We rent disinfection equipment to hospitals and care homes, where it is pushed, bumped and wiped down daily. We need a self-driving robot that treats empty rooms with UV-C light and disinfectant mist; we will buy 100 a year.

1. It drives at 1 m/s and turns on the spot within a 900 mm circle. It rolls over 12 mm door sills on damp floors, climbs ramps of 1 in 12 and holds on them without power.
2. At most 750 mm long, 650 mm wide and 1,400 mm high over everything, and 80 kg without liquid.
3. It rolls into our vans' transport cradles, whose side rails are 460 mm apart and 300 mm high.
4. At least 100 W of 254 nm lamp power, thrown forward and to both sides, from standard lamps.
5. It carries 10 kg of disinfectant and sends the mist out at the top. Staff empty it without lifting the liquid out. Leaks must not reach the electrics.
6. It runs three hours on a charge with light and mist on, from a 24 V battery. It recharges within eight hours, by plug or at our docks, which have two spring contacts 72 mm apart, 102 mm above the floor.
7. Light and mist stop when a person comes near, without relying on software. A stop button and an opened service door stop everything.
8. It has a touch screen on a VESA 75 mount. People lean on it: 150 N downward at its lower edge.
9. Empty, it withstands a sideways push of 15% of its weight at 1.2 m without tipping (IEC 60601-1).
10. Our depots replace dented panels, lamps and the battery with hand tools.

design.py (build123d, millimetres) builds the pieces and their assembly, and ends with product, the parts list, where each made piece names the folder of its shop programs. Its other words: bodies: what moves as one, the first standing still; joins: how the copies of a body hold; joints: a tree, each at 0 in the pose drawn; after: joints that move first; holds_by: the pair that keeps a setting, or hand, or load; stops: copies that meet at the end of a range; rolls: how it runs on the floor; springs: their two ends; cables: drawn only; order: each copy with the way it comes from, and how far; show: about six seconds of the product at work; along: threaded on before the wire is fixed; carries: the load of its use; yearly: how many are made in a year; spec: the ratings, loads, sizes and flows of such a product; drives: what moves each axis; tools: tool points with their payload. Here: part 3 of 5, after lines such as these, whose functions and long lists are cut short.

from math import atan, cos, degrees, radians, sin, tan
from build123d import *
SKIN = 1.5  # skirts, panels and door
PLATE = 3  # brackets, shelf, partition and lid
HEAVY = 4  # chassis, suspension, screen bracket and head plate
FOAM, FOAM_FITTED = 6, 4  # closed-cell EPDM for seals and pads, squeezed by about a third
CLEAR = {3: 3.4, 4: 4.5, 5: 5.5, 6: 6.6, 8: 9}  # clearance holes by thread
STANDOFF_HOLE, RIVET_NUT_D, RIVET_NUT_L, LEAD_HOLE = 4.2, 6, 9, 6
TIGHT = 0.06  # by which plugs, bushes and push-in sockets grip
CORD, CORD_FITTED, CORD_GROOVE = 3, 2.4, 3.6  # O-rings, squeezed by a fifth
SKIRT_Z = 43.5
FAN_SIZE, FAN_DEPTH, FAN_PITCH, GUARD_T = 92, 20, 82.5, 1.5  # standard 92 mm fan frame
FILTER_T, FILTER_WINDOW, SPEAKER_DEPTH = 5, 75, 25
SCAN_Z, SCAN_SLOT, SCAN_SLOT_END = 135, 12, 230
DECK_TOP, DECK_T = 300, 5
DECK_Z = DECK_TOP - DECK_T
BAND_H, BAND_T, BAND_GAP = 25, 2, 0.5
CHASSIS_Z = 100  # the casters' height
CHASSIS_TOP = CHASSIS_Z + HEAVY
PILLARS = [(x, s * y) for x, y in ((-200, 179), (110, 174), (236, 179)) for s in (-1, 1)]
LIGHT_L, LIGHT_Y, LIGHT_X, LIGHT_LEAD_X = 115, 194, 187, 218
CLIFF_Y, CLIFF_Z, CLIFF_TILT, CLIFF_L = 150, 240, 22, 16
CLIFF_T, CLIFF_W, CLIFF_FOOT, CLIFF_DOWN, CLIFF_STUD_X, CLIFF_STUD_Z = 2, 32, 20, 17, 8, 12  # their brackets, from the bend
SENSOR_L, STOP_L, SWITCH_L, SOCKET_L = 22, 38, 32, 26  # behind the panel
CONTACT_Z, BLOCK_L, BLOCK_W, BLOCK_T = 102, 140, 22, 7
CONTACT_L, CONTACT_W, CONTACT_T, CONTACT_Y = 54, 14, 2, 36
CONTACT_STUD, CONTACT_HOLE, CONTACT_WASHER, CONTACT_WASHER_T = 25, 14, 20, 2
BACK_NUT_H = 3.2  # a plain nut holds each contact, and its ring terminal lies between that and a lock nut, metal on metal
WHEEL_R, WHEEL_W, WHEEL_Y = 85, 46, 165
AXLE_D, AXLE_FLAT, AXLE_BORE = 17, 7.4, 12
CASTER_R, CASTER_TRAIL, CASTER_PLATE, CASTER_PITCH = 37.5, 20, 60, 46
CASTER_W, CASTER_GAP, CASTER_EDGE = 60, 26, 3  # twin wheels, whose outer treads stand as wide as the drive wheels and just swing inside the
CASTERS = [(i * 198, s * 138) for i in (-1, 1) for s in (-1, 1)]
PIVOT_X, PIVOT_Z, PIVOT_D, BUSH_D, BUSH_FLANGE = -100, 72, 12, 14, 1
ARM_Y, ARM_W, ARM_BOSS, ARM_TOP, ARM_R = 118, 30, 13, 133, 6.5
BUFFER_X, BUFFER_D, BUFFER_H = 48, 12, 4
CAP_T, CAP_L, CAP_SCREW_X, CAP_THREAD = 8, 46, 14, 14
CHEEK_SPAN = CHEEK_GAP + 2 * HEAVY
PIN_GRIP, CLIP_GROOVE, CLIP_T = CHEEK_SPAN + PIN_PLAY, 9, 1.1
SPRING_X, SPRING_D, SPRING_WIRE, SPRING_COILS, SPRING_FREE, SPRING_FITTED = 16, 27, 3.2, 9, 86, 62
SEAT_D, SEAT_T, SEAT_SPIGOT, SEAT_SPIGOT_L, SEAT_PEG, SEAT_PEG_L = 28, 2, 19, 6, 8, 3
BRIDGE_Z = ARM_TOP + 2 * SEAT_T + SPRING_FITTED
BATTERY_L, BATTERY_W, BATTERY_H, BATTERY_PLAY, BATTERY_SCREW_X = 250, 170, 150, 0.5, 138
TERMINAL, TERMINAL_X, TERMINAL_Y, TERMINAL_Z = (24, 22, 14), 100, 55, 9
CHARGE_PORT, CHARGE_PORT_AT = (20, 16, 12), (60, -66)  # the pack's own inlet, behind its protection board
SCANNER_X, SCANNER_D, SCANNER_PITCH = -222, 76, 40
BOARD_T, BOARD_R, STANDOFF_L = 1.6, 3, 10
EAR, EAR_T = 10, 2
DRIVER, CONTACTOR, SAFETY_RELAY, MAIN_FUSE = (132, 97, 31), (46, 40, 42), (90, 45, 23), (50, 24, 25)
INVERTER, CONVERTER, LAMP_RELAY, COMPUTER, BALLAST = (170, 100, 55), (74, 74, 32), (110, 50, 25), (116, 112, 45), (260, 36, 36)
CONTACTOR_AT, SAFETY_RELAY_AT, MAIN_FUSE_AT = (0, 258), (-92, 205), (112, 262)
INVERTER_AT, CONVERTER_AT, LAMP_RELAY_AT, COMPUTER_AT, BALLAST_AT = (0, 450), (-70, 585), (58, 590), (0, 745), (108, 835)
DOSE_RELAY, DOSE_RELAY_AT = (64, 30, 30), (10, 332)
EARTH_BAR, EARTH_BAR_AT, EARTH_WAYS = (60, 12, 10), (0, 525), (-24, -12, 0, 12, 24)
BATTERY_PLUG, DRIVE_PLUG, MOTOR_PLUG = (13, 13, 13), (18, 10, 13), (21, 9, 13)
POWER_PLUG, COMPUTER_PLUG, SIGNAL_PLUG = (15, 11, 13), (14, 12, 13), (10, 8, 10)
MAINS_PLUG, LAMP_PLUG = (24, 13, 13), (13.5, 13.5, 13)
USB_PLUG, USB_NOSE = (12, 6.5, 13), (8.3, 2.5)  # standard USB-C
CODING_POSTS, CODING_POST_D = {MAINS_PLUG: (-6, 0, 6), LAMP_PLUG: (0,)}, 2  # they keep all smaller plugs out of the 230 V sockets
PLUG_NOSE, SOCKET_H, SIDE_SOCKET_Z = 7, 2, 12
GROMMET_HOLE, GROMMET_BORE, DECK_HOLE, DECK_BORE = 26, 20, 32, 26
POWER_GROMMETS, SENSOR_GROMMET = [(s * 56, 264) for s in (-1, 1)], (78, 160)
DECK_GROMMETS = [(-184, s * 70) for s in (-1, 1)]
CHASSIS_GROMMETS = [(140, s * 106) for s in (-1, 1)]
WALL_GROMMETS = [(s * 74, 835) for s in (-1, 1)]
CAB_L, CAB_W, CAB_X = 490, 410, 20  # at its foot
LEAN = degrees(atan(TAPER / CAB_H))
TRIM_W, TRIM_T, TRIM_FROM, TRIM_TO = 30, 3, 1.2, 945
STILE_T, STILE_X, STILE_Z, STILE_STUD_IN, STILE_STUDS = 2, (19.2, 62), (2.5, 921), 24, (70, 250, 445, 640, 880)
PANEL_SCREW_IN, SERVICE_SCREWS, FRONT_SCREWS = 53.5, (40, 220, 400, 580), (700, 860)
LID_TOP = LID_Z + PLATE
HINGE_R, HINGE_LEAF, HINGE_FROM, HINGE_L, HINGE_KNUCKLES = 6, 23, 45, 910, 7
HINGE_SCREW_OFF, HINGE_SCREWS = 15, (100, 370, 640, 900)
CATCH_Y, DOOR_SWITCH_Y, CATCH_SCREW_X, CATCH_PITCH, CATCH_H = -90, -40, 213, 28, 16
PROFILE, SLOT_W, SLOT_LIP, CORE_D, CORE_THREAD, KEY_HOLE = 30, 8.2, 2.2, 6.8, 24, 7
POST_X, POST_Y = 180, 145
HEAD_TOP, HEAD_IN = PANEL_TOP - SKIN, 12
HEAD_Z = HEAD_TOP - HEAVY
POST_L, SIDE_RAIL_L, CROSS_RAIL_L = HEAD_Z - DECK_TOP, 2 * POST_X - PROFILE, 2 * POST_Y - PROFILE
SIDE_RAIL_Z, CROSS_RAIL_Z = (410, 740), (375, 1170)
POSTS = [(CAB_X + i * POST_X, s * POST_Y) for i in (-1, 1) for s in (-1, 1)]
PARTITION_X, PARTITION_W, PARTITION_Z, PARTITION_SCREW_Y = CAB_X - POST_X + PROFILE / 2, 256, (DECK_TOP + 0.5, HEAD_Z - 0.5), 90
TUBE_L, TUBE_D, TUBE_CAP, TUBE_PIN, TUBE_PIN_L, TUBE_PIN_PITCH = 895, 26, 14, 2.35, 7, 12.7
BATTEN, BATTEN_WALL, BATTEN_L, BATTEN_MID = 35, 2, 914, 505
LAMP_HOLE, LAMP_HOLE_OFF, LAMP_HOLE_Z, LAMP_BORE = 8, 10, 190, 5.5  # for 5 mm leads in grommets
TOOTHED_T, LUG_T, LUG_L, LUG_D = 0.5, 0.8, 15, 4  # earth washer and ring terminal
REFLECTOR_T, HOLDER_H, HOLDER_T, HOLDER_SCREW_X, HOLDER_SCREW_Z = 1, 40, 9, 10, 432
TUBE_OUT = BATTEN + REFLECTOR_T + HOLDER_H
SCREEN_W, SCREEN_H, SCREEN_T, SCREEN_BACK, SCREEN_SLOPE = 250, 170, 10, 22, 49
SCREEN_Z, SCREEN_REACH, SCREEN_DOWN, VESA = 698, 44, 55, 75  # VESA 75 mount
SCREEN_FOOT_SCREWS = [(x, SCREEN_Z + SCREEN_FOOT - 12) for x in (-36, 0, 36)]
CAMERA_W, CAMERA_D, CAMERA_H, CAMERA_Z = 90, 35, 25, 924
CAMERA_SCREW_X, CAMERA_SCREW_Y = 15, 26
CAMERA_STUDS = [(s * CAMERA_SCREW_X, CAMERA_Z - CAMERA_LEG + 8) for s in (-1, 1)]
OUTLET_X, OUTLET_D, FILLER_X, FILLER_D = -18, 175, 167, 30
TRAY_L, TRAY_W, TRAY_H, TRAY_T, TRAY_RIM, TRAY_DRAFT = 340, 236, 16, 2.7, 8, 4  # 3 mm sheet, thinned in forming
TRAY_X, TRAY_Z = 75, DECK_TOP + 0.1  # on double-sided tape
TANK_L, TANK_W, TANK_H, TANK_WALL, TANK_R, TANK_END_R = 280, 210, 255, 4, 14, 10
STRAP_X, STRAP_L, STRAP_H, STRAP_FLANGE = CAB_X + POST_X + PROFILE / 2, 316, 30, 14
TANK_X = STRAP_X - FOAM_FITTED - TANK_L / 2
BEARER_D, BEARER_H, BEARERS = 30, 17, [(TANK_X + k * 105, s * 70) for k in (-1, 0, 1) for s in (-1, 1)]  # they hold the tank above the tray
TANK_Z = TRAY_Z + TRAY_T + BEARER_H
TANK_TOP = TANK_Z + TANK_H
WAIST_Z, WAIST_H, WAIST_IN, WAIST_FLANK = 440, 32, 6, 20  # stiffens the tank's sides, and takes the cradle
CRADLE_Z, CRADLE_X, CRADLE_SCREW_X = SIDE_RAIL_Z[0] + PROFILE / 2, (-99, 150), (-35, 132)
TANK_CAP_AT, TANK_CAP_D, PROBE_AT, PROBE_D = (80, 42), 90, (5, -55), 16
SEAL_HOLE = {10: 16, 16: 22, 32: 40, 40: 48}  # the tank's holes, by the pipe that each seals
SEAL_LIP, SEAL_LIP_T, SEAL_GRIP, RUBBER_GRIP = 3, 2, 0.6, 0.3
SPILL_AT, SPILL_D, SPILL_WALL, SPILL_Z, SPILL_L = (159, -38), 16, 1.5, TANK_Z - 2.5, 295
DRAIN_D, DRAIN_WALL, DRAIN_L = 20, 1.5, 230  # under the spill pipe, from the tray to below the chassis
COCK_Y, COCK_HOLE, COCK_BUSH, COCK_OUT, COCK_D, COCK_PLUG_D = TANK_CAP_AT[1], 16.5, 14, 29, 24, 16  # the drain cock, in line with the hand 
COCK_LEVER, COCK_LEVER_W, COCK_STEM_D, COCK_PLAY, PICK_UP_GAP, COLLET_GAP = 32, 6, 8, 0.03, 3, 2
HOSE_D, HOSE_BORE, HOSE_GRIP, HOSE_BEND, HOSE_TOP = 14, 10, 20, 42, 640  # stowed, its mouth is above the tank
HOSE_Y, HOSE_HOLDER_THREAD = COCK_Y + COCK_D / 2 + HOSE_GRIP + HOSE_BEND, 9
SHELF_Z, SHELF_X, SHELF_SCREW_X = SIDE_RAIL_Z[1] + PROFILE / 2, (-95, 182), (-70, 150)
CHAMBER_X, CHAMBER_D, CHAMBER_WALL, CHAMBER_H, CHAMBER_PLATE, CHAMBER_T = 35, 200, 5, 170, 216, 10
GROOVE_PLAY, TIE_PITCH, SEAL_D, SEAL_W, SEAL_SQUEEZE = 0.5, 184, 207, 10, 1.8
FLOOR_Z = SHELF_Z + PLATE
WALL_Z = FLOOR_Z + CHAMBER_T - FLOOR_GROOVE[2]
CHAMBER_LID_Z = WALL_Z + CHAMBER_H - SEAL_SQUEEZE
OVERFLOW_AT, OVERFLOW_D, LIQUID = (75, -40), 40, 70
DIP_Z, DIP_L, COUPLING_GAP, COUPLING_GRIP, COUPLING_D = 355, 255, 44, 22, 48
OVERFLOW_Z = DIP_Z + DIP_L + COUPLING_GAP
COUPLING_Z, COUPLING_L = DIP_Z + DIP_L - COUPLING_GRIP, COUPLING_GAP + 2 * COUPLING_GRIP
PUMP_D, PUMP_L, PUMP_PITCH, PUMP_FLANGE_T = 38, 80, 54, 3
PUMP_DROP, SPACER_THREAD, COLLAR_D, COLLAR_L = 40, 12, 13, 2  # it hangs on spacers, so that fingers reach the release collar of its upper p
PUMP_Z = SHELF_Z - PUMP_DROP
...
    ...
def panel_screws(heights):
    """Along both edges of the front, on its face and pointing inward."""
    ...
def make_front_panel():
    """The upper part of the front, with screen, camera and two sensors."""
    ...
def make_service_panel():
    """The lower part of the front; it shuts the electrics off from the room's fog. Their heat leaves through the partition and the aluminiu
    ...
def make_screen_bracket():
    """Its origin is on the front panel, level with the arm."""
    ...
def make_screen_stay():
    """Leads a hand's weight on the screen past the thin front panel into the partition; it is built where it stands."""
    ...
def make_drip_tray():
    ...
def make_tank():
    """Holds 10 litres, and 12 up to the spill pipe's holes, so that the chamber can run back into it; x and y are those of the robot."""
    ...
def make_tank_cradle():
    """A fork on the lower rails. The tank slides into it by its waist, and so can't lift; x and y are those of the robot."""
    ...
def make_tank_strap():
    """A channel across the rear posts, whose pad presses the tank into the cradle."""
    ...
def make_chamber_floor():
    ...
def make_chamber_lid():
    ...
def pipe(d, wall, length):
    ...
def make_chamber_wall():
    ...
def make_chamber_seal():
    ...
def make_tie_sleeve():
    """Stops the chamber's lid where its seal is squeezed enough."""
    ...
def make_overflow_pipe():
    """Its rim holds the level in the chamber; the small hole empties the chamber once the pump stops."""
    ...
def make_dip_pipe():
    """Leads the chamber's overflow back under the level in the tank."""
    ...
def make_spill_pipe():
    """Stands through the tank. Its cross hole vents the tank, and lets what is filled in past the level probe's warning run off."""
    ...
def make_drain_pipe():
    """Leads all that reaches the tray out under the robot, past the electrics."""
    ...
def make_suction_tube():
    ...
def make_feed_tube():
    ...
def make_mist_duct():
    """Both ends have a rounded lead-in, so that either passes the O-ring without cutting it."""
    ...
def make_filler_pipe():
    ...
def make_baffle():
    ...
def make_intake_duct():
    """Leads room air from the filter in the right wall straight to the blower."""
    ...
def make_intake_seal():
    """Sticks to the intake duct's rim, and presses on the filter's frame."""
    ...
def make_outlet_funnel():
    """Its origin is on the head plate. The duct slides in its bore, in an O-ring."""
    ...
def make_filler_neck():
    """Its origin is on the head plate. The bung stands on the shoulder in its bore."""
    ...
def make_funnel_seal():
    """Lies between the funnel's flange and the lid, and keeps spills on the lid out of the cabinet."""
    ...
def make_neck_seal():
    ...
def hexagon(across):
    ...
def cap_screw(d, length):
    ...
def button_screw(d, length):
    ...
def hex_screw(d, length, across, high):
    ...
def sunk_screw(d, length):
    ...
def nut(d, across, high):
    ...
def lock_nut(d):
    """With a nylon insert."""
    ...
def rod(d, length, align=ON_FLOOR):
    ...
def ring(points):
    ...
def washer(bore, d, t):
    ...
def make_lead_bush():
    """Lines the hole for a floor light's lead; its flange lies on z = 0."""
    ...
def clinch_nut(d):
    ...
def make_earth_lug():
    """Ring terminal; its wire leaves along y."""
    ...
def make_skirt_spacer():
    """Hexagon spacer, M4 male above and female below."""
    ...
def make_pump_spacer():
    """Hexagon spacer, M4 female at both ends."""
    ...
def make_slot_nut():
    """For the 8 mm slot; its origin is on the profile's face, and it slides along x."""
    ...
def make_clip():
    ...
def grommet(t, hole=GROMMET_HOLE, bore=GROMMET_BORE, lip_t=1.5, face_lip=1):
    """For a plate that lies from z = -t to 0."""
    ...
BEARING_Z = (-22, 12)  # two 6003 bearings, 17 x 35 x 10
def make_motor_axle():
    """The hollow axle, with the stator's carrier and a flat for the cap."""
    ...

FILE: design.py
def stator_section():
    with BuildSketch() as section:
        Circle(39)
        with PolarLocations(46, 27):
            Rectangle(16, 4.5)
        with PolarLocations(53.6, 27):
            Rectangle(2.4, 10)
        Circle(34, mode=Mode.SUBTRACT)
    return section.sketch


def make_motor_stator():
    with BuildPart() as stator:
        extrude(stator_section(), amount=11, both=True)
    return stator.part


def make_motor_winding():
    with BuildPart() as winding:
        revolve(turned([(40, -14), (42, -16), (50, -16), (52, -14), (52, 14), (50, 16), (42, 16), (40, 14)]), Axis.Z)
        extrude(stator_section(), amount=11, both=True, mode=Mode.SUBTRACT)
    return winding.part


def make_motor_encoder():
    """The board with the Hall sensors and the encoder's read head."""
    with BuildPart() as board:
        revolve(turned([(11, 7), (30, 7), (30, 8.6), (11, 8.6)]), Axis.Z)
        with Locations((0, 0, 8.6)):
            with PolarLocations(24, 4, angular_range=120):
                Box(5, 5, 3, align=ON_FLOOR)
    return board.part


def make_motor_brake():
    """Coil, springs and armature, on the stator's carrier. Without current the springs squeeze two discs, which then hold 6 N m."""
    return ring([(11, -7.8), (32, -7.8), (32, 3), (11, 3)])


def make_motor_brake_disc():
    """Turns with the shell; it is drawn released."""
    # Both discs and the plate between them are drawn as one
    return ring([(18, -12), (32, -12), (32, -8), (18, -8)])


def make_motor_magnets():
    with BuildPart() as magnets:
        revolve(turned([(55.7, -12), (62, -12), (62, 12), (55.7, 12)]), Axis.Z)
        with PolarLocations(56, 30):
            Box(5, 1.5, 24, mode=Mode.SUBTRACT)
    return magnets.part


def make_motor_shell():
    return ring([(0, -25), (22, -25), (24, -22), (66, -22), (66, 19), (62, 19), (62, -18), (22, -18), (22, -12), (17.5, -12), (17.5, -22), (14, -22), (14, -23), (0, -23)])


def make_motor_cover():
    with BuildPart() as lid:
        revolve(turned([(9, 25), (22, 25), (24, 22), (66, 22), (66, 19), (62, 19), (62, 18), (22, 18), (22, 12), (17.5, 12), (17.5, 22), (14, 22), (14, 23), (9, 23)]), Axis.Z)
        with Locations((0, 0, 22)):
            with PolarLocations(61, 6):
                Cylinder(3.5, 2, align=ON_FLOOR)
    return lid.part


def make_tyre():
    with BuildPart() as tyre:
        Cylinder(WHEEL_R, WHEEL_W)
        fillet(tyre.edges().filter_by(GeomType.CIRCLE), 9)
        Hole(66)
    return tyre.part


# ================================================================ bought: casters
def make_caster_plate():
    with BuildPart() as plate:
        with BuildSketch():
            RectangleRounded(CASTER_PLATE, CASTER_PLATE, 6)
        extrude(amount=-PLATE)
        Cylinder(22, 8, align=HANGING)
        revolve(turned([(0, -8), (6, -8), (6, -15.1), (10, -15.1), (10, -17), (0, -17)]), Axis.Z)
        holes(CLEAR[6], square(CASTER_PITCH))
    return plate.part


def make_caster_fork():
    """The swivelling body, which reaches down between the twin wheels."""
    axle = CASTER_R - CHASSIS_Z
    with BuildPart() as fork:
        with BuildSketch(Plane.XZ):
            Polygon((-15, -15), (CASTER_TRAIL - 10, axle - 4), (CASTER_TRAIL + 11, axle), (18, -15), align=None)
            with Locations((CASTER_TRAIL, axle)):
                Circle(11)
                Circle(4.05, mode=Mode.SUBTRACT)
        extrude(amount=CASTER_GAP / 2 - 1, both=True)
        holes(21, [(0, 0, -15)], 2.5)
        with Locations((0, 0, -8.05)):
            Cylinder(22, 7, align=HANGING)
        holes(12.1, [(0, 0, -8)], 8)
    return fork.part


def make_caster_wheel():
    # The twin wheels are drawn as one with their axle
    with BuildPart() as wheel:
        Cylinder(CASTER_R, CASTER_W)
        Cylinder(CASTER_R, CASTER_GAP, mode=Mode.SUBTRACT)
        fillet(wheel.edges().filter_by(GeomType.CIRCLE), CASTER_EDGE)
        Cylinder(8, CASTER_W)
        Cylinder(8, CASTER_GAP - 1.6, mode=Mode.SUBTRACT)
        Cylinder(4, CASTER_W)
    return wheel.part


# ================================================================ bought: electrics
def make_battery():
    with BuildPart() as battery:
        Box(BATTERY_L, BATTERY_W, BATTERY_H, align=ON_FLOOR)
        fillet(battery.edges().filter_by(Axis.Z), 8)
        fillet(battery.edges().group_by(Axis.Z)[0], 2)
        with Locations(*[(TERMINAL_X, s * TERMINAL_Y, BATTERY_H) for s in SIDES]):
            Box(*TERMINAL, align=ON_FLOOR)
        with Locations((*CHARGE_PORT_AT, BATTERY_H)):
            Box(*CHARGE_PORT, align=ON_FLOOR)
    return battery.part


def plug_nose(plug, over=0):
    """The section of a plug's nose and of its socket; but for USB-C, one corner is cut off as a key."""
    with BuildSketch() as nose:
        if plug == USB_PLUG:
            SlotOverall(USB_NOSE[0] + over, USB_NOSE[1] + over)
        else:
            Rectangle(plug[0] - 3 + over, plug[1] - 3 + over)
            chamfer(nose.vertices().sort_by_distance((plug[0], plug[1], 0))[0], 2)
        for x in CODING_POSTS.get(plug, ()):
            with Locations((x, 0)):
                Circle(CODING_POST_D / 2 + 2 * over, mode=Mode.SUBTRACT)
    return nose.sketch


def keyed_plug(size):
    with BuildPart() as plug:
        Box(*size, align=ON_FLOOR)
        chamfer(plug.edges().group_by(Axis.Z)[-1], 1)
        extrude(plug_nose(size, TIGHT), amount=0.5 - PLUG_NOSE)
        chamfer(plug.edges().group_by(Axis.Z)[0], 0.5)
    return plug.part


def cased_unit(size, fins=0):
    """A case with its sockets, on a base plate with two ears; fins are grooves across its top, which stand upright on a wall."""
    length, width, high = size
    with BuildPart() as unit:
        Box(length, width, high, align=ON_FLOOR)
        chamfer(unit.edges().group_by(Axis.Z)[-1], 2)
        Box(length + 2 * EAR, min(width, 40), EAR_T, align=ON_FLOOR)
        holes(CLEAR[4], ears([(size, Pos(0, 0))]))
        if fins:
            with Locations((0, 0, high)):
                with GridLocations((length - 16) / fins, 1, fins, 1):
                    Box(4, width, 10, mode=Mode.SUBTRACT)
        for plug, place in SOCKETS[size]:
            with Locations(place):
                Box(plug[0] + 2, plug[1] + 2, PLUG_NOSE + 1, align=HANGING)
            extrude(place * plug_nose(plug), amount=-PLUG_NOSE, mode=Mode.SUBTRACT)
    return unit.part


def make_earth_bar():
    with BuildPart() as bar:
        add(cased_unit(EARTH_BAR))
        holes(3.4, [(x, 0, EARTH_BAR[2]) for x in EARTH_WAYS], 6)
    return bar.part


def make_scanner():
    window = SCAN_Z - CHASSIS_TOP
    with BuildPart() as scanner:
        r = SCANNER_D / 2
        revolve(turned([(0, 0), (r, 0), (r, window - 9), (r - 3, window - 7), (r - 5, window + 8), (r - 8, window + 11), (0, window + 11)]), Axis.Z)
        holes(3, square(SCANNER_PITCH), 7)
    return scanner.part


def fan(size, depth, pitch):
    """An axial fan in its square frame, with the blades held still."""
    with BuildPart() as frame:
        with BuildSketch():
            RectangleRounded(size, size, 5)
            Circle(size / 2 - 2, mode=Mode.SUBTRACT)
            Circle(size / 5)
        extrude(amount=depth)
        with PolarLocations(size / 3, 4):
            Box(size / 3, 3, 3, align=ON_FLOOR)
        with Locations((0, 0, depth / 2 + 1)):
            with PolarLocations(0.31 * size, 7):
                Box(0.27 * size, 0.2 * size, 1.2, rotation=(40, 0, 0))
        holes(CLEAR[4], square(pitch))
    return frame.part


def make_fan_guard():
    with BuildPart() as guard:
        with BuildSketch():
            for r in range(45, 5, -8):
                Circle(r + 0.8)
                Circle(r - 0.8, mode=Mode.SUBTRACT)
            for turn in (45, -45):
                Rectangle(1.41 * FAN_PITCH, 1.6, rotation=turn)
            with GridLocations(FAN_PITCH, FAN_PITCH, 2, 2):
                Circle(4)
        extrude(amount=GUARD_T)
        holes(CLEAR[4], square(FAN_PITCH))
    return guard.part


def make_air_filter():
    """A frame for the standard 92 mm fan."""
    # Only its ribs are drawn, without the felt mat between them
    with BuildPart() as frame:
        with BuildSketch():
            RectangleRounded(FAN_SIZE, FAN_SIZE, 5)
            with GridLocations(FILTER_WINDOW / 5, FILTER_WINDOW / 5, 5, 5):
                Rectangle(FILTER_WINDOW / 5 - 1.5, FILTER_WINDOW / 5 - 1.5, mode=Mode.SUBTRACT)
        extrude(amount=FILTER_T)
        holes(CLEAR[4], square(FAN_PITCH))
    return frame.part


def make_loudspeaker():
    with BuildPart() as speaker:
        with BuildSketch():
            RectangleRounded(FAN_SIZE, FAN_SIZE, 5)
        extrude(amount=3)
        revolve(turned([(0, 3), (42, 3), (24, 15), (24, SPEAKER_DEPTH), (0, SPEAKER_DEPTH)]), Axis.Z)
        revolve(turned([(0, 0), (41, 0), (12, 13), (0, 10)]), Axis.Z, mode=Mode.SUBTRACT)
        holes(CLEAR[4], square(FAN_PITCH))
    return speaker.part


def panel_fitting(thread, length, head):
    """A round fitting whose threaded bush passes a panel at z = 0; head is its outline in front of the panel."""
    return ring([(0, -length), (thread / 2 - 1, -length), (thread / 2 - 1, -14), (thread / 2, -14), (thread / 2, 0), *head])


def make_sonar():
    return panel_fitting(16, SENSOR_L, [(10, 0), (9.5, 1.2), (7, 1.2), (7, 0.6), (0, 0.6)])


def make_presence_sensor():
    return panel_fitting(16, SENSOR_L, [(10, 0), (9.5, 1.2), (6, 1.2), (4, 2.6), (0, 3.2)])


def make_cliff_sensor():
    return panel_fitting(16, CLIFF_L, [(10, 0), (9.5, 1.2), (0, 1.2)])


def make_stop_button():
    return panel_fitting(22, STOP_L, [(14, 0), (14, 5), (10, 7), (10, 17), (15, 18), (15, 24), (12, 27), (0, 28)])


def make_main_switch():
    with BuildPart() as switch:
        add(panel_fitting(22, SWITCH_L, [(14, 0), (13, 2), (0, 2)]))
        Box(22, 5, 6, align=ON_FLOOR)
    return switch.part


def make_charging_socket():
    return panel_fitting(22, SOCKET_L, [(13, 0), (13, 2), (8, 2), (8, -9), (0, -9)])


def make_light_strip():
    with BuildPart() as light:
        Box(LIGHT_L, 10, 2, align=HANGING)
        with GridLocations(14, 1, 8, 1):
            Box(5, 5, 3.5, align=HANGING)
    return light.part


def make_screen():
    with BuildPart() as screen:
        with BuildSketch():
            RectangleRounded(SCREEN_W - 20, SCREEN_H - 12, 12)
        extrude(amount=SCREEN_BACK)
        chamfer(screen.edges().group_by(Axis.Z)[0], 3)
        with BuildSketch(Plane.XY.offset(SCREEN_BACK)):
            RectangleRounded(SCREEN_W, SCREEN_H, 8)
        extrude(amount=SCREEN_T)
        with Locations((0, 0, SCREEN_BACK + SCREEN_T)):
            Box(217, 136, 1, mode=Mode.SUBTRACT)
        holes(4, square(VESA), 9)
    return screen.part


def make_camera():
    """Its origin is at the foot of its back."""
    with BuildPart() as camera:
        Box(CAMERA_W, CAMERA_D, CAMERA_H, align=(Align.CENTER, Align.MAX, Align.MIN))
        fillet(camera.edges().filter_by(Axis.Y), 5)
        holes(10, [inward(x, -CAMERA_D, CAMERA_H / 2) for x in (-30, 0, 30)], 1.5)
        holes(3, [(s * CAMERA_SCREW_X, -CAMERA_SCREW_Y) for s in SIDES], 7)
    return camera.part


def make_tube_glass():
    return ring([(TUBE_D / 2 - 1, TUBE_CAP - TUBE_L / 2), (TUBE_D / 2, TUBE_CAP - TUBE_L / 2), (TUBE_D / 2, TUBE_L / 2 - TUBE_CAP), (TUBE_D / 2 - 1, TUBE_L / 2 - TUBE_CAP)])


def make_tube_cap():
    """G13 cap; its face is z = 0."""
    with BuildPart() as cap:
        Cylinder(TUBE_D / 2 - 0.3, TUBE_CAP, align=HANGING)
        Cylinder(TUBE_D / 2 - 1, TUBE_CAP + 8, align=HANGING)
        with GridLocations(TUBE_PIN_PITCH, 1, 2, 1):
            Cylinder(TUBE_PIN / 2, TUBE_PIN_L, align=ON_FLOOR)
    return cap.part


def make_lamp_holder():
    """G13 holder: the pins slide down its slot, and a quarter turn snaps them into their notches. Its origin is on the tube's axis, at its inner face."""
    foot = BATTEN_L / 2 - HOLDER_T - HOLDER_SCREW_Z
    with BuildPart() as holder:
        with BuildSketch():
            Circle(TUBE_D / 2 + 1)
            Rectangle(TUBE_D + 2, HOLDER_H, align=(Align.CENTER, Align.MIN))
        extrude(amount=HOLDER_T)
        with Locations((0, HOLDER_H, 0)):
            Box(TUBE_D + 2, 5, foot + 8, align=(Align.CENTER, Align.MAX, Align.MAX))
        with BuildSketch():
            Circle((TUBE_PIN_PITCH + TUBE_PIN) / 2 - 0.35)
            with GridLocations(TUBE_PIN_PITCH, 1, 2, 1):
                Circle(TUBE_PIN / 2 + 0.02)
            Rectangle(TUBE_PIN + 0.35, TUBE_D, align=(Align.CENTER, Align.MAX))
        extrude(amount=TUBE_PIN_L + 0.5, mode=Mode.SUBTRACT)
        holes(CLEAR[3], [inward(s * HOLDER_SCREW_X, HOLDER_H, -foot) for s in SIDES])
    return holder.part


def make_batten_plug():
    with BuildPart() as plug:
        Box(BATTEN, BATTEN, 1.5, align=ON_FLOOR)
        Box(BATTEN - 2 * BATTEN_WALL + TIGHT, BATTEN - 2 * BATTEN_WALL + TIGHT, 9, align=HANGING)
        Box(BATTEN - 8, BATTEN - 8, 9, align=HANGING, mode=Mode.SUBTRACT)
    return plug.part


def hinge_leaf(side):
    """A leaf of the continuous hinge, about its pin: side -1 is on the trim and carries the pin, 1 is on the door."""
    step = HINGE_L / HINGE_KNUCKLES
    with BuildPart() as leaf:
        with BuildSketch():
            Circle(HINGE_R)
            with Locations((HINGE_R / 2, side * HINGE_LEAF / 2)):
                Rectangle(HINGE_R, HINGE_LEAF)
        extrude(amount=HINGE_L)
        with Locations(*[(0, 0, (k + 0.5) * step) for k in range(side < 0, HINGE_KNUCKLES, 2)]):
            Cylinder(HINGE_R * 1.42, step + 0.1, mode=Mode.SUBTRACT)
        if side < 0:
            Cylinder(2, HINGE_L, align=ON_FLOOR)
        else:
            Hole(2.05)
        holes(4, [aim((0, side * HINGE_SCREW_OFF, z - HINGE_FROM), (1, 0, 0)) for z in HINGE_SCREWS])
    return leaf.part


def door_fitting(reach):
    """The case of the catch or of the door switch, which hangs under the head plate; its face leans as the door does."""
    lean = CATCH_H / 2 * tan(radians(LEAN))
    with BuildPart() as case:
        with BuildSketch(Plane.XZ):
            Polygon((-8, 0), (-8, -CATCH_H), (reach + lean, -CATCH_H), (reach - lean, 0), align=None)
        extrude(amount=CATCH_PITCH / 2 + 7, both=True)
        holes(4, [(0, s * CATCH_PITCH / 2) for s in SIDES], 10)
    return case.part


def make_strike():
    with BuildPart() as strike:
        Cylinder(10, SKIN, align=ON_FLOOR)
    return strike.part


# ================================================================ bought: mist
def pipe_seal(d):
    """A rubber seal that snaps into the tank's wall, drawn a little narrower than the pipe that it grips."""
    return grommet(TANK_WALL, SEAL_HOLE[d], d - 2 * SEAL_GRIP, SEAL_LIP_T, SEAL_LIP)


def make_tank_cap():
    """A rubber plug for the hand hole, through which the tank is wiped out."""
    r, lip = TANK_CAP_D / 2 + RUBBER_GRIP, TANK_CAP_D / 2 + SEAL_LIP
    return ring([(0, 0), (r - 4, 0), (r - 4, -10), (r, -10), (r, 0), (lip, 0), (lip, 3), (0, 3)])


def make_level_probe():
    with BuildPart() as probe:
        Cylinder(PROBE_D / 2 + 4, 14, align=ON_FLOOR)
        Cylinder(PROBE_D / 2, 20, align=HANGING)
        Cylinder(5, TANK_H - 10, align=HANGING)
    return probe.part


def make_pump():
    """In-line pump with a push-in socket and its release collar at each end; it hangs by its flange, and draws from below."""
    with BuildPart() as pump:
        with BuildSketch():
            SlotCenterToCenter(PUMP_PITCH, 16, rotation=90)
        extrude(amount=-PUMP_FLANGE_T)
        Cylinder(PUMP_D / 2, PUMP_L - FEED_SOCKET, align=HANGING)
        with Locations((0, 0, (FEED_SOCKET - PUMP_L) / 2)):
            Cylinder(FEED_D / 2 + 3, PUMP_L + FEED_SOCKET - 2 * COLLAR_L)
            Cylinder(COLLAR_D / 2, PUMP_L + FEED_SOCKET)
        Hole(FEED_BORE / 2)
        holes(FEED_D - TIGHT, [(0, 0, FEED_SOCKET), (0, 0, -PUMP_L)], FEED_SOCKET)
        holes(CLEAR[4], [(0, s * PUMP_PITCH / 2) for s in SIDES])
    return pump.part


def make_coupling():
    """A rubber sleeve, drawn a little narrower than the pipes that it grips."""
    return pipe(COUPLING_D, (COUPLING_D - OVERFLOW_D) / 2 + RUBBER_GRIP, COUPLING_L)


def make_hose_clip():
    with BuildPart() as clip:
        Cylinder(COUPLING_D / 2 + 0.3, 12)
        with Locations((COUPLING_D / 2 + 3, 0)):
            Box(8, 16, 12)
            Cylinder(3.5, 28, rotation=(90, 0, 0))
        Hole(COUPLING_D / 2 - 0.5)
    return clip.part


def make_filler_plug():
    """A bung whose cross slit opens to a can's spout, and shuts by itself; its flange lies on z = 0."""
    r, lip = NECK_BORE / 2 + 0.4, FILLER_D / 2 - 1
    with BuildPart() as bung:
        revolve(turned([(0, -3), (r - 3, -3), (r - 2.5, 1.5), (lip, 1.5), (lip, 0), (r, 0), (r, -BUNG_L), (r - 2.5, -BUNG_L), (r - 2.5, -4.5), (0, -4.5)]), Axis.Z)
        with PolarLocations(0, 2, angular_range=180):
            Box(2 * r - 7, 0.3, BUNG_L, mode=Mode.SUBTRACT)
    return bung.part


def make_feed_elbow():
    """Push-in elbow; its origin is where the two legs meet."""
    legs = (Rot(X=180), Rot(Y=90))
    with BuildPart() as elbow:
        Box(FEED_D + 5, FEED_D + 5, FEED_D + 5)
        fillet(elbow.edges(), 2)
        with Locations(*legs):
            Cylinder(FEED_D / 2 + 2, ELBOW_LEG, align=ON_FLOOR)
        with Locations(*[leg * Pos(0, 0, -FEED_BORE / 2 - 0.5 * k) for k, leg in enumerate(legs, 1)]):
            Cylinder(FEED_BORE / 2, 2 * ELBOW_LEG, align=ON_FLOOR, mode=Mode.SUBTRACT)
        holes(FEED_D - TIGHT, [leg * Pos(0, 0, ELBOW_LEG) for leg in legs], FEED_SOCKET)
    return elbow.part


def make_drain_cock():
    """Angle cock about its plug's axis: the bush points along y into the tank, where it ends in a 10 mm stem, and the hose tail along x."""
    r, stem = COCK_D / 2, COCK_OUT + COCK_BUSH + COLLET_GAP + FEED_SOCKET
    inlet, outlet = Rot(X=-90), Rot(Y=90)
    with BuildPart() as cock:
        Cylinder(r, COCK_D)
        with Locations(inlet):
            Cylinder(8, COCK_OUT + COCK_BUSH, align=ON_FLOOR)
            Cylinder(FEED_D / 2, stem, align=ON_FLOOR)
        with Locations(inlet * Pos(0, 0, COCK_OUT)):
            Cylinder(r + 2, 2, align=HANGING)
        extrude(inlet * Pos(0, 0, COCK_OUT) * hexagon(22), amount=-8)
        with Locations(outlet):
            Cylinder(HOSE_D / 2, r, align=ON_FLOOR)
            Cylinder(HOSE_BORE / 2 + RUBBER_GRIP, r + HOSE_GRIP, align=ON_FLOOR)
        # Two pegs stop the lever
        peg = COCK_LEVER_W / 2 + 1.5
        with Locations((-8, peg, r), (peg, -8, r)):
            Cylinder(1.5, 5, align=ON_FLOOR)
        with Locations(inlet, outlet):
            Cylinder(FEED_BORE / 2, stem, align=ON_FLOOR, mode=Mode.SUBTRACT)
        Cylinder(COCK_PLUG_D / 2 + COCK_PLAY, COCK_PLUG_D + 2 * COCK_PLAY, mode=Mode.SUBTRACT)
        Cylinder(COCK_STEM_D / 2 + COCK_PLAY, r, align=ON_FLOOR, mode=Mode.SUBTRACT)
    return cock.part


def make_cock_plug():
    """Drawn shut. A quarter turn opens it, and its lever then stands in the door's way, so that the robot can't run."""
    with BuildPart() as plug:
        Cylinder(COCK_PLUG_D / 2, COCK_PLUG_D)
        Cylinder(COCK_STEM_D / 2, COCK_D / 2 + 7, align=ON_FLOOR)
        with BuildSketch(Plane.XY.offset(COCK_D / 2 + 1)):
            with Locations(((COCK_LEVER_W / 2 - COCK_LEVER) / 2, 0)):
                SlotOverall(COCK_LEVER + COCK_LEVER_W / 2, COCK_LEVER_W)
        extrude(amount=6)
        with Locations(*[leg * Pos(0, 0, -FEED_BORE / 2 - 0.5 * k) for k, leg in enumerate((Rot(X=90), Rot(Y=90)), 1)]):
            Cylinder(FEED_BORE / 2, COCK_PLUG_D, align=ON_FLOOR, mode=Mode.SUBTRACT)
    return plug.part


def make_drain_hose():
    """Drawn stowed, about the cock's axis. Out of its holder it reaches over the deck's edge into a bucket."""
    start, bend = COCK_D / 2, COCK_D / 2 + HOSE_GRIP
    with BuildSketch() as section:
        Circle(HOSE_D / 2)
        Circle(HOSE_BORE / 2, mode=Mode.SUBTRACT)
    with BuildPart() as hose:
        extrude(Plane.YZ.offset(start) * section.sketch, amount=HOSE_GRIP)
        revolve(Plane.YZ.offset(bend) * section.sketch, Axis((bend, 0, HOSE_BEND), (0, -1, 0)), 90)
        extrude(Pos(bend + HOSE_BEND, 0, HOSE_BEND) * section.sketch, amount=HOSE_TOP - COCK_Z - HOSE_BEND)
    return hose.part


def make_ear_clamp():
    with BuildPart() as clamp:
        Cylinder(HOSE_D / 2 + 0.3, 7)
        with Locations((-HOSE_D / 2 - 1, 0)):
            Box(3, 6, 7)
        Hole(HOSE_D / 2 - 0.4)
    return clamp.part


def make_hose_holder():
    """A spring clip on a threaded foot, which stands on z = 0; it opens toward x."""
    out = TANK_X + TANK_L / 2 + COCK_OUT - STRAP_X - SKIN
    with BuildPart() as holder:
        with BuildSketch(Plane.XZ):
            Rectangle(12, out, align=(Align.CENTER, Align.MIN))
            with Locations((0, out)):
                Circle(HOSE_D / 2 + 1.5)
                Circle(HOSE_D / 2 - RUBBER_GRIP, mode=Mode.SUBTRACT)
                Rectangle(HOSE_D, HOSE_D - 3, align=(Align.MIN, Align.CENTER), mode=Mode.SUBTRACT)
        extrude(amount=7, both=True)
        holes(4, [(0, 0)], HOSE_HOLDER_THREAD)
    return holder.part


def make_atomiser():
    with BuildPart() as atomiser:
        revolve(turned([(0, -STEM_L), (8, -STEM_L), (8, 0), (35, 0), (35, 30), (32, 34), (0, 34)]), Axis.Z)
        with Locations((0, 0, 34)):
            with PolarLocations(17, 3):
                Hole(10, 5)
    return atomiser.part


def make_float_switch():
    return ring([(0, -STEM_L), (8, -STEM_L), (8, 0), (13, 0), (13, 5), (4, 5), (4, 52), (12, 52), (12, 70), (4, 70), (4, 78), (0, 78)])


def o_ring(bore, cord=CORD):
    with BuildPart() as seal:
        Torus((bore + cord) / 2, cord / 2)
    return seal.part


# ================================================================ assembly
if __name__ == "__main__":
    m3x8, m3x10, m4x6, m4x8, m4x10 = (button_screw(*size) for size in ((3, 8), (3, 10), (4, 6), (4, 8), (4, 10)))
    m4x12, m5x8, m5x10, m6x12, m8x20 = (button_screw(*size) for size in ((4, 12), (5, 8), (5, 10), (6, 12), (8, 20)))
    m4_nut, m16_nut, m22_nut, m4_stud, long_stud = lock_nut(4), nut(16, 24, 8), nut(22, 27, 5), rod(4, 10), rod(4, 12)
    m4_clinch, m6_clinch = clinch_nut(4), clinch_nut(6)
    standoff, slot_nut = pipe(STANDOFF_HOLE, 0.6, STANDOFF_L), make_slot_nut()
    bush = ring([(PIVOT_D / 2 + 0.02, BUSH_FLANGE), (10, BUSH_FLANGE), (10, 0), ((BUSH_D + TIGHT) / 2, 0), ((BUSH_D + TIGHT) / 2, -12), (PIVOT_D / 2 + 0.02, -12)])
    buffer = ring([(0, 0), (BUFFER_D / 2, 0), (BUFFER_D / 2 - 1, -BUFFER_H), (0, -BUFFER_H)])

    bearer = ring([(0, 0), (BEARER_D / 2, 0), (BEARER_D / 2 - 2.4, -BEARER_H), (0, -BEARER_H)])

    def copies(piece, places):
        return [place * piece for place in places]

    def upright(points, z, way=UP):
        return [aim((x, y, z), way) for x, y in points]

    def plugs(kind):
        return copies(keyed_plug(kind), [place for _, place in PLUG_PLACES[kind]])

    pivots = [Pos(PIVOT_X, s * ARM_Y, PIVOT_Z) for s in SIDES]
    pins = [aim((PIVOT_X, s * (ARM_Y + CHEEK_SPAN / 2), PIVOT_Z), (0, s, 0)) for s in SIDES]
    clips = [Plane((PIVOT_X, s * (ARM_Y + CHEEK_SPAN / 2 - PIN_GRIP), PIVOT_Z), UP, (0, -s, 0)).location for s in SIDES]
    casters = [Pos(x, y, CHASSIS_Z) for x, y in CASTERS]
    bearings = [motor * Pos(0, 0, z) for motor in MOTORS for z in BEARING_Z]
    behind = Pos(0, 0, -SKIN) * Rot(X=180)
    board_posts = [plate * Pos(x, y, -PLATE) for plate, size, at in BOARDS for x, y in board_holes(size, at)]
    unit_screws = [POWER_PLATE * p for p in ears(POWER_UNITS)] + [PARTITION * p for p in ears(PARTITION_UNITS)]
    driver_screws = [Pos(0, 0, DECK_Z) * p for p in ears(DECK_UNITS)]
    studs = [wall * stud for wall in SIDE_WALLS for stud in wall_studs()]
    tubes = [batten * Pos(0, -TUBE_OUT, 0) for batten in BATTENS]
    unit_nuts = [seat * Pos(0, 0, -PLATE) * Rot(X=180) for seat in unit_screws + [PARTITION * p for p in STAY_SCREWS]]
    camera_studs = [FRONT_FACE * inward(x, -PLATE, z) for x, z in CAMERA_STUDS]
    stiles = [corner * Plane((hand * (TRIM_T + STILE_T / 2) - STILE_T / 2, 0, 0), (0, 1, 0), (1, 0, 0)).location for corner, hand in LAMP_CORNERS]
    stile_studs = [corner * aim((0, STILE_STUD_IN, z), (hand, 0, 0)) for corner, hand in LAMP_CORNERS for z in STILE_STUDS]
    panel_nuts = [corner * aim((hand * (TRIM_T + STILE_T), PANEL_SCREW_IN, z), (hand, 0, 0)) for corner, hand in LAMP_CORNERS for z in SERVICE_SCREWS + FRONT_SCREWS]
    strap_screws = [facing_rear(STRAP_X) * Pos(s * POST_Y, WAIST_Z) * Rot(Z=90) for s in SIDES]
    vent_nuts = [vent * Pos(x, y, z) for vent, z in zip([*VENTS, INTAKE], (3, FILTER_T + FAN_DEPTH + GUARD_T, FILTER_T)) for x, y in square(FAN_PITCH)]
    side_rail_screws = [aim((CAB_X + i * (SIDE_RAIL_L / 2 + SLOT_LIP), s * POST_Y, z), (i, 0, 0)) for z in SIDE_RAIL_Z for s in SIDES for i in SIDES]
    cross_rail_screws = [aim((CAB_X - POST_X, s * (CROSS_RAIL_L / 2 + SLOT_LIP), z), (0, s, 0)) for z in CROSS_RAIL_Z for s in SIDES]
    partition_screws = [facing_rear(PARTITION_X) * Pos(*p) for p in PARTITION_SCREWS]
    holder_holes = [batten * outward(0, -BATTEN, i * HOLDER_SCREW_Z) for batten in BATTENS for i in SIDES]
    corner_holes = [batten * inward(LAMP_HOLE_OFF, TRIM_T, i * LAMP_HOLE_Z) for batten in BATTENS for i in SIDES]
    pads = [Pos(0, s * 12, CHASSIS_TOP + SKIN + BATTERY_H + FOAM_FITTED) for s in SIDES] + [facing_rear(STRAP_X) * Pos(0, WAIST_Z)]
    cliff_studs = [bracket * stud for bracket in CLIFF_BRACKETS for stud in CLIFF_STUDS]
    ties = square(TIE_PITCH, CHAMBER_X)
    chamber_top = CHAMBER_LID_Z + CHAMBER_T

    assembly = Compound(children=[
        # Chassis and casters
        Pos(0, 0, CHASSIS_Z) * make_chassis(),  # Chassis-1
        *copies(make_caster_plate(), casters),  # Caster plate
        *copies(make_caster_fork(), casters),  # Caster fork
        *copies(make_caster_wheel(), [inward(x + CASTER_TRAIL, y, CASTER_R) for x, y in CASTERS]),  # Caster wheel
        *copies(m6_clinch, upright(CASTER_SCREWS, CHASSIS_TOP) + upright(BRIDGE_SCREWS, CHASSIS_Z, DOWN)),  # Chassis nut
        *copies(hex_screw(6, 12, 10, 4), upright(CASTER_SCREWS, CHASSIS_Z - PLATE, DOWN)),  # Caster screw
        *copies(make_pillar(), upright(PILLARS, CHASSIS_TOP)),  # Pillar
        *copies(m8x20, upright(PILLARS, CHASSIS_Z, DOWN) + upright(PILLARS, DECK_TOP)),  # Pillar screw
        *copies(make_light_strip(), [Pos(i * LIGHT_X, s * LIGHT_Y, CHASSIS_Z) for i in SIDES for s in SIDES]),  # Floor light
        *copies(make_lead_bush(), upright(LIGHT_LEADS, CHASSIS_TOP)),  # Lead bush
        # Drive modules, left and right
        *copies(make_motor_axle(), MOTORS),  # Motor axle
        *copies(make_motor_stator(), MOTORS),  # Motor stator
        *copies(make_motor_winding(), MOTORS),  # Motor winding
        *copies(make_motor_encoder(), MOTORS),  # Motor encoder
        *copies(make_motor_brake(), MOTORS),  # Motor brake
        *copies(make_motor_brake_disc(), MOTORS),  # Motor brake disc
        *copies(pipe(22.8, 2.9, 10), bearings),  # Motor bearing inner ring
        *copies(pipe(35, 6.05, 10), bearings),  # Motor bearing outer ring
        *copies(make_motor_magnets(), MOTORS),  # Motor rotor
        *copies(make_motor_shell(), MOTORS),  # Motor shell
        *copies(make_motor_cover(), MOTORS),  # Motor cover
        *copies(make_tyre(), MOTORS),  # Tyre
        *copies(make_swing_arm(), pivots),  # Swing arm
        *copies(bush, [pivot * aim((0, s * ARM_W / 2, 0), (0, s, 0)) for pivot in pivots for s in SIDES]),  # Arm bush
        *copies(make_axle_cap(), [Pos(0, s * ARM_Y, WHEEL_R - AXLE_FLAT - CAP_T) for s in SIDES]),  # Axle cap
        *copies(cap_screw(6, 20), upright([(i * CAP_SCREW_X, s * ARM_Y) for s in SIDES for i in SIDES], WHEEL_R - AXLE_FLAT - CAP_T, DOWN)),  # Axle cap screw
        *copies(make_pivot_bracket(), pivots),  # Pivot bracket
        *copies(make_pivot_pin(), pins),  # Pivot pin
        *copies(make_clip(), clips),  # Pivot clip
        *copies(m6_clinch, upright(CHEEK_SCREWS, CHASSIS_Z - HEAVY, DOWN)),  # Bracket nut
        *copies(m6x12, upright(CHEEK_SCREWS, CHASSIS_TOP)),  # Bracket screw
        *copies(buffer, [aim((BUFFER_X, s * ARM_Y, z), way) for s in SIDES for z, way in ((CHASSIS_Z, UP), (CHASSIS_TOP, DOWN))]),  # Buffer
        *copies(make_spring_seat(), [aim((SPRING_X, s * ARM_Y, z), way) for z, way in ((ARM_TOP, UP), (BRIDGE_Z, DOWN)) for s in SIDES]),  # Spring seat
        *copies(make_spring(), [Pos(SPRING_X, s * ARM_Y, ARM_TOP + SEAT_T) for s in SIDES]),  # Spring
        *copies(make_spring_bridge(), [Pos(SPRING_X, s * ARM_Y, CHASSIS_TOP) for s in SIDES]),  # Spring bridge
        *copies(m6x12, upright(BRIDGE_SCREWS, CHASSIS_TOP + HEAVY)),  # Bridge screw
        # Battery, scanner and the electrics of the base
        Pos(0, 0, CHASSIS_TOP) * make_battery_tray(),  # Battery tray-1
        Pos(0, 0, CHASSIS_TOP + SKIN) * make_battery(),  # Battery-1
        Pos(0, 0, CHASSIS_TOP + SKIN) * make_battery_strap(),  # Battery strap-1
        *copies(make_strap_pad(), pads),  # Strap pad
        *copies(m6_clinch, upright(BATTERY_SCREWS, CHASSIS_TOP + 2 * SKIN)),  # Battery nut
        *copies(m6x12, upright(BATTERY_SCREWS, CHASSIS_Z, DOWN)),  # Battery screw
        Pos(SCANNER_X, 0, CHASSIS_TOP) * make_scanner(),  # Laser scanner-1
        *copies(m3x10, upright(SCANNER_SCREWS, CHASSIS_Z, DOWN)),  # Scanner screw
        POWER_PLATE * make_power_plate(),  # Power plate-1
        SENSOR_PLATE * make_sensor_plate(),  # Sensor plate-1
        *copies(m6_clinch, upright(BULKHEAD_SCREWS, CHASSIS_TOP + PLATE)),  # Foot nut
        *copies(m6x12, upright(BULKHEAD_SCREWS, CHASSIS_Z, DOWN)),  # Foot screw
        UNITS["Motor driver-1"][1] * cased_unit(DRIVER, 10),  # Motor driver-1
        *copies(m4_clinch, [screw * Pos(0, 0, -DECK_T) * Rot(X=180) for screw in driver_screws]),  # Driver nut
        *copies(m4x10, [screw * Pos(0, 0, EAR_T) for screw in driver_screws]),  # Driver screw
        POWER_PLATE * Pos(*CONTACTOR_AT) * cased_unit(CONTACTOR),  # Contactor-1
        POWER_PLATE * Pos(*SAFETY_RELAY_AT) * cased_unit(SAFETY_RELAY),  # Safety relay-1
        POWER_PLATE * Pos(*MAIN_FUSE_AT) * cased_unit(MAIN_FUSE),  # Main fuse-1
        FUSE_BOARD_PLACE * make_fuse_board(),  # Fuse board-1
        CHARGE_BOARD_PLACE * make_charge_board(),  # Charge board-1
        *copies(make_control_board(), [BASE_BOARD, MIST_BOARD]),  # Control board
        *copies(standoff, board_posts),  # Board standoff
        *copies(m3x8, [post * Pos(0, 0, STANDOFF_L + BOARD_T) for post in board_posts]),  # Board screw
        *copies(m4_clinch, unit_nuts),  # Unit nut
        *copies(m4x8, [screw * Pos(0, 0, EAR_T) for screw in unit_screws]),  # Unit screw
        *plugs(BATTERY_PLUG),  # Battery plug
        *plugs(DRIVE_PLUG),  # Drive plug
        *plugs(MOTOR_PLUG),  # Motor plug
        *plugs(POWER_PLUG),  # Power plug
        *plugs(COMPUTER_PLUG),  # Computer plug
        *plugs(SIGNAL_PLUG),  # Signal plug
        *plugs(MAINS_PLUG),  # Mains plug
        *plugs(LAMP_PLUG),  # Lamp plug
        *plugs(USB_PLUG),  # USB plug
        *copies(grommet(HEAVY, bore=AXLE_BORE), upright(CHASSIS_GROMMETS, CHASSIS_TOP)),  # Chassis grommet
        *copies(grommet(PLATE), [plate * Pos(*p) for plate, spots in ((POWER_PLATE, POWER_GROMMETS), (SENSOR_PLATE, [SENSOR_GROMMET]), (PARTITION, WALL_GROMMETS)) for p in spots]),  # Plate grommet
        # Skirts and what they carry
        LEFT_SKIRT * make_left_skirt(),  # Left skirt-1
        RIGHT_SKIRT * make_right_skirt(),  # Right skirt-1
        FRONT_COVER * make_front_cover(),  # Front cover-1
        REAR_COVER * make_rear_cover(),  # Rear cover-1
        *copies(make_skirt_spacer(), upright(SKIRT_FOOT_SCREWS, CHASSIS_Z)),  # Skirt spacer
        *copies(m4x8, upright(SKIRT_FOOT_SCREWS, SKIRT_Z, DOWN)),  # Skirt screw
        *copies(m4_clinch, upright(SKIRT_TOP_SCREWS, DECK_Z - SKIN, DOWN)),  # Skirt nut
        *copies(cap_screw(4, 10), upright(SKIRT_TOP_SCREWS, DECK_TOP)),  # Deck screw
        VENTS[0] * make_loudspeaker(),  # Loudspeaker-1
        *copies(make_air_filter(), [VENTS[1], INTAKE]),  # Air filter
        VENTS[1] * Pos(0, 0, FILTER_T) * fan(FAN_SIZE, FAN_DEPTH, FAN_PITCH),  # Cooling fan-1
        VENTS[1] * Pos(0, 0, FILTER_T + FAN_DEPTH) * make_fan_guard(),  # Fan guard-1
        *copies(m4_stud, [VENTS[0] * Pos(x, y, -SKIN) for x, y in square(FAN_PITCH)]),  # Speaker stud
        *copies(rod(4, 35), [VENTS[1] * Pos(x, y, -SKIN) for x, y in square(FAN_PITCH)]),  # Fan stud
        *copies(m4_nut, vent_nuts),  # Vent nut
        *copies(make_sonar(), SONARS + SKIRT_SONARS),  # Sonar
        *copies(make_presence_sensor(), PRESENCE + SIDE_SENSORS + HIGH_SENSORS),  # Presence sensor
        *copies(m16_nut, [sensor * behind for sensor in SONARS + PRESENCE + SKIRT_SONARS]),  # Sensor nut
        *copies(make_cliff_bracket(), CLIFF_BRACKETS),  # Cliff bracket
        *copies(make_cliff_sensor(), CLIFFS),  # Cliff sensor
        *copies(m16_nut, [sensor * Pos(0, 0, -CLIFF_T) * Rot(X=180) for sensor in CLIFFS]),  # Cliff nut
        *copies(m4_stud, [stud * Pos(0, 0, -SKIN) for stud in cliff_studs]),  # Cover stud
        *copies(m4_nut, [stud * Pos(0, 0, CLIFF_T) for stud in cliff_studs]),  # Cover nut
        STOP * make_stop_button(),  # Stop button-1
        SWITCH * Rot(Z=90) * make_main_switch(),  # Main switch-1
        CHARGER * make_charging_socket(),  # Charging socket-1
        *copies(m22_nut, [fitting * behind for fitting in (STOP, SWITCH, CHARGER)]),  # Fitting nut
        on_rear((0, CONTACT_Z))[0] * make_contact_block(),  # Contact block-1
        *copies(washer(4.3, CONTACT_WASHER, CONTACT_WASHER_T), [p * behind for p in CONTACTS]),  # Contact washer
        *copies(make_charging_contact(), [p * Pos(0, 0, BLOCK_T - 1) for p in CONTACTS]),  # Charging contact
        *copies(rod(4, CONTACT_STUD), [p * Pos(0, 0, BLOCK_T - 1 + CONTACT_T) * Rot(X=180) for p in CONTACTS]),  # Contact stud
        *copies(nut(4, 7, BACK_NUT_H), [p * behind * Pos(0, 0, CONTACT_WASHER_T) for p in CONTACTS]),  # Contact back nut
        *copies(make_earth_lug(), CONTACT_LUGS),  # Contact lug
        *copies(m4_nut, [lug * Pos(0, 0, LUG_T) for lug in CONTACT_LUGS]),  # Contact nut
        # Deck and frame
        Pos(0, 0, DECK_Z) * make_deck(),  # Deck-1
        *copies(make_band(), [Pos(0, 0, DECK_TOP - BAND_H) * Rot(Z=turn) for turn in (0, 180)]),  # Band
        *copies(grommet(DECK_T, DECK_HOLE, DECK_BORE), upright(DECK_GROMMETS, DECK_TOP)),  # Deck grommet
        *copies(make_front_post(), [Pos(x, y, DECK_TOP) for x, y in POSTS[:2]]),  # Front post
        *copies(make_rear_post(), [Pos(x, y, DECK_TOP) for x, y in POSTS[2:]]),  # Rear post
        *copies(m8x20, upright(POSTS, DECK_Z, DOWN) + upright(POSTS, HEAD_TOP)),  # Post screw
        *copies(make_side_rail(), [facing_rear(PARTITION_X) * Pos(s * POST_Y, z) for z in SIDE_RAIL_Z for s in SIDES]),  # Side rail
        *copies(make_cross_rail(), [Pos(CAB_X - POST_X, -CROSS_RAIL_L / 2, z) * Rot(X=-90) for z in CROSS_RAIL_Z]),  # Cross rail
        *copies(m8x20, side_rail_screws + cross_rail_screws),  # Rail screw
        *copies(slot_nut, [Pos(*p) for p in RAIL_SCREWS] + partition_screws + strap_screws),  # Slot nut
        Pos(0, 0, HEAD_Z) * make_head_plate(),  # Head plate-1
        *copies(m4_clinch, upright(HEAD_NUTS, HEAD_Z, DOWN)),  # Head nut
        # Dry side
        PARTITION * make_partition(),  # Partition-1
        *copies(m5x10, [screw * Pos(0, 0, PLATE) for screw in partition_screws]),  # Partition screw
        PARTITION * Pos(*INVERTER_AT) * cased_unit(INVERTER, 14),  # Inverter-1
        PARTITION * Pos(*CONVERTER_AT) * cased_unit(CONVERTER, 6),  # Converter-1
        PARTITION * Pos(*LAMP_RELAY_AT) * cased_unit(LAMP_RELAY),  # Lamp relay-1
        PARTITION * Pos(*COMPUTER_AT) * cased_unit(COMPUTER, 10),  # Computer-1
        *copies(cased_unit(BALLAST), [PARTITION * b for b in BALLASTS]),  # Ballast
        PARTITION * Pos(*EARTH_BAR_AT) * make_earth_bar(),  # Earth bar-1
        PARTITION * Pos(*DOSE_RELAY_AT) * cased_unit(DOSE_RELAY),  # Dose relay-1
        *copies(make_wall_seal(), [facing(PARTITION_X + FOAM / 2) for facing in (facing_front, facing_rear)]),  # Wall seal
        Pos(0, 0, 0) * make_screen_stay(),  # Screen stay-1
        *copies(m4_clinch, [FRONT_FACE * inward(x, SKIN + PLATE, z) for x, z in SCREEN_FOOT_SCREWS]),  # Stay nut
        *copies(m4x8, [PARTITION * screw * Pos(0, 0, PLATE) for screw in STAY_SCREWS]),  # Stay screw
        # Wet side
        Pos(TRAY_X, 0, TRAY_Z) * make_drip_tray(),  # Drip tray-1
        Pos(*SPILL_AT, TRAY_Z + TRAY_T - DRAIN_L) * make_drain_pipe(),  # Drain pipe-1
        *copies(bearer, upright(BEARERS, TRAY_Z + TRAY_T, DOWN)),  # Tank bearer
        Pos(0, 0, TANK_Z) * make_tank(),  # Tank-1
        Pos(*TANK_CAP_AT, TANK_TOP) * make_tank_cap(),  # Tank cap-1
        Pos(*OVERFLOW_AT, TANK_TOP) * pipe_seal(OVERFLOW_D),  # Dip seal-1
        Pos(FILLER_X, 0, TANK_TOP) * pipe_seal(FILLER_PIPE_D),  # Filler seal-1
        Pos(*FEED_AT, TANK_TOP) * pipe_seal(FEED_D),  # Suction seal-1
        *copies(pipe_seal(SPILL_D), upright([PROBE_AT, SPILL_AT], TANK_TOP) + upright([SPILL_AT], TANK_Z, DOWN)),  # Tank seal

        Pos(*PROBE_AT, TANK_TOP + SEAL_LIP_T) * make_level_probe(),  # Level probe-1
        Pos(*SPILL_AT, SPILL_Z) * make_spill_pipe(),  # Spill pipe-1
        COCK_AXIS * make_drain_cock(),  # Drain cock-1
        COCK_AXIS * make_cock_plug(),  # Cock plug-1
        COCK * Pos(0, 0, -TANK_WALL) * Rot(X=180) * m16_nut,  # Cock nut-1
        COCK_AXIS * make_drain_hose(),  # Drain hose-1
        COCK_AXIS * Pos((COCK_D + HOSE_GRIP) / 2, 0) * Rot(Y=90) * make_ear_clamp(),  # Ear clamp-1
        HOSE_HOLDER * make_hose_holder(),  # Hose holder-1
        HOSE_HOLDER * behind * m4x8,  # Hose holder screw-1
        Pos(0, 0, CRADLE_Z) * make_tank_cradle(),  # Tank cradle-1
        *copies(m5x10, [Pos(x, y, z + PLATE) for x, y, z in RAIL_SCREWS[:4]]),  # Cradle screw
        facing_rear(STRAP_X) * Pos(0, WAIST_Z) * make_tank_strap(),  # Tank strap-1
        *copies(m5x8, [screw * Pos(0, 0, SKIN) for screw in strap_screws]),  # Strap screw
        Pos(0, 0, SHELF_Z) * make_shelf(),  # Shelf-1
        *copies(clinch_nut(5), upright(ties, SHELF_Z, DOWN)),  # Shelf nut
        *copies(m5x10, [Pos(x, y, z + PLATE) for x, y, z in RAIL_SCREWS[4:]]),  # Shelf screw
        Pos(CHAMBER_X, 0, FLOOR_Z) * make_chamber_floor(),  # Chamber floor-1
        Pos(CHAMBER_X, 0, WALL_Z) * make_chamber_wall(),  # Chamber wall-1
        Pos(*OVERFLOW_AT, OVERFLOW_Z) * make_overflow_pipe(),  # Overflow pipe-1
        Pos(*OVERFLOW_AT, COUPLING_Z) * make_coupling(),  # Pipe coupling-1
        *copies(make_hose_clip(), [Pos(*OVERFLOW_AT, COUPLING_Z + z) for z in (COUPLING_GRIP / 2, COUPLING_L - COUPLING_GRIP / 2)]),  # Hose clip
        Pos(*OVERFLOW_AT, DIP_Z) * make_dip_pipe(),  # Dip pipe-1
        Pos(*FEED_AT, PUMP_Z) * make_pump(),  # Pump-1
        *copies(long_stud, upright(PUMP_STUDS, FLOOR_Z, DOWN)),  # Pump stud
        *copies(make_pump_spacer(), upright(PUMP_STUDS, PUMP_Z)),  # Pump spacer
        *copies(m4x10, upright(PUMP_STUDS, PUMP_Z - PUMP_FLANGE_T, DOWN)),  # Pump screw
        Pos(*FEED_AT, SUCTION_Z) * make_suction_tube(),  # Suction tube-1
        Pos(*FEED_AT, FEED_Z) * make_feed_tube(),  # Feed tube-1
        *copies(make_feed_elbow(), [Pos(*FEED_AT, ELBOW_Z), PICK_UP]),  # Feed elbow
        Pos(*ATOMISER_AT, FLOOR_Z + CHAMBER_T) * make_atomiser(),  # Atomiser-1
        Pos(*FLOAT_AT, FLOOR_Z + CHAMBER_T) * make_float_switch(),  # Float switch-1
        *copies(m16_nut, upright([ATOMISER_AT, FLOAT_AT], FLOOR_Z, DOWN)),  # Chamber nut
        Pos(CHAMBER_X, 0, CHAMBER_LID_Z) * make_chamber_seal(),  # Chamber seal-1
        Pos(CHAMBER_X, 0, CHAMBER_LID_Z) * make_chamber_lid(),  # Chamber lid-1
        facing_rear(CHAMBER_X) * Pos(0, CHAMBER_LID_Z) * make_baffle(),  # Baffle-1
        Pos(OUTLET_X, 0, DUCT_Z) * make_mist_duct(),  # Mist duct-1
        Pos(BLOWER_X, 0, chamber_top) * fan(BLOWER_SIZE, BLOWER_H, BLOWER_PITCH),  # Blower-1
        Pos(BLOWER_X, 0, BLOWER_TOP) * make_intake_duct(),  # Intake duct-1
        DUCT_MOUTH * make_intake_seal(),  # Intake seal-1
        *copies(cap_screw(4, 40), upright(square(BLOWER_PITCH, BLOWER_X), BLOWER_TOP + INTAKE_FLANGE)),  # Blower screw
        *copies(rod(5, 200, HANGING), upright(ties, SHELF_Z + 197)),  # Tie rod
        *copies(make_tie_sleeve(), upright(ties, FLOOR_Z + CHAMBER_T)),  # Tie sleeve
        *copies(washer(5.3, 10, 1), upright(ties, chamber_top)),  # Tie washer
        *copies(lock_nut(5), upright(ties, chamber_top + 1)),  # Tie nut
        Pos(OUTLET_X, 0, HEAD_TOP) * make_outlet_funnel(),  # Outlet funnel-1
        Pos(OUTLET_X, 0, FUNNEL_RING_Z) * o_ring(DUCT_D),  # Duct O-ring-1
        *copies(sunk_screw(4, 16), upright(FUNNEL_SCREWS, LID_TOP - 0.02)),  # Funnel screw
        Pos(OUTLET_X, 0, HEAD_TOP + FLANGE_T) * make_funnel_seal(),  # Funnel seal-1
        Pos(FILLER_X, 0, FILLER_PIPE_Z) * make_filler_pipe(),  # Filler pipe-1
        Pos(FILLER_X, 0, HEAD_TOP + NECK_RING_Z) * o_ring(24, 2),  # Filler O-ring-1
        Pos(FILLER_X, 0, HEAD_TOP) * make_filler_neck(),  # Filler neck-1
        Pos(FILLER_X, 0, HEAD_TOP + FLANGE_T) * make_neck_seal(),  # Neck seal-1
        Pos(FILLER_X, 0, LID_TOP) * make_filler_plug(),  # Filler plug-1
        # Front panels
        FRONT_FOOT * make_front_panel(),  # Front panel-1
        FRONT_FACE * make_service_panel(),  # Service panel-1
        *copies(m4x8, [FRONT_FACE * screw * Rot(X=180) for screw in panel_screws(FRONT_SCREWS) + panel_screws(SERVICE_SCREWS)]),  # Panel screw
        FRONT_FACE * Pos(0, 0, SCREEN_Z) * make_screen_bracket(),  # Screen bracket-1
        SCREEN * make_screen(),  # Touch screen-1
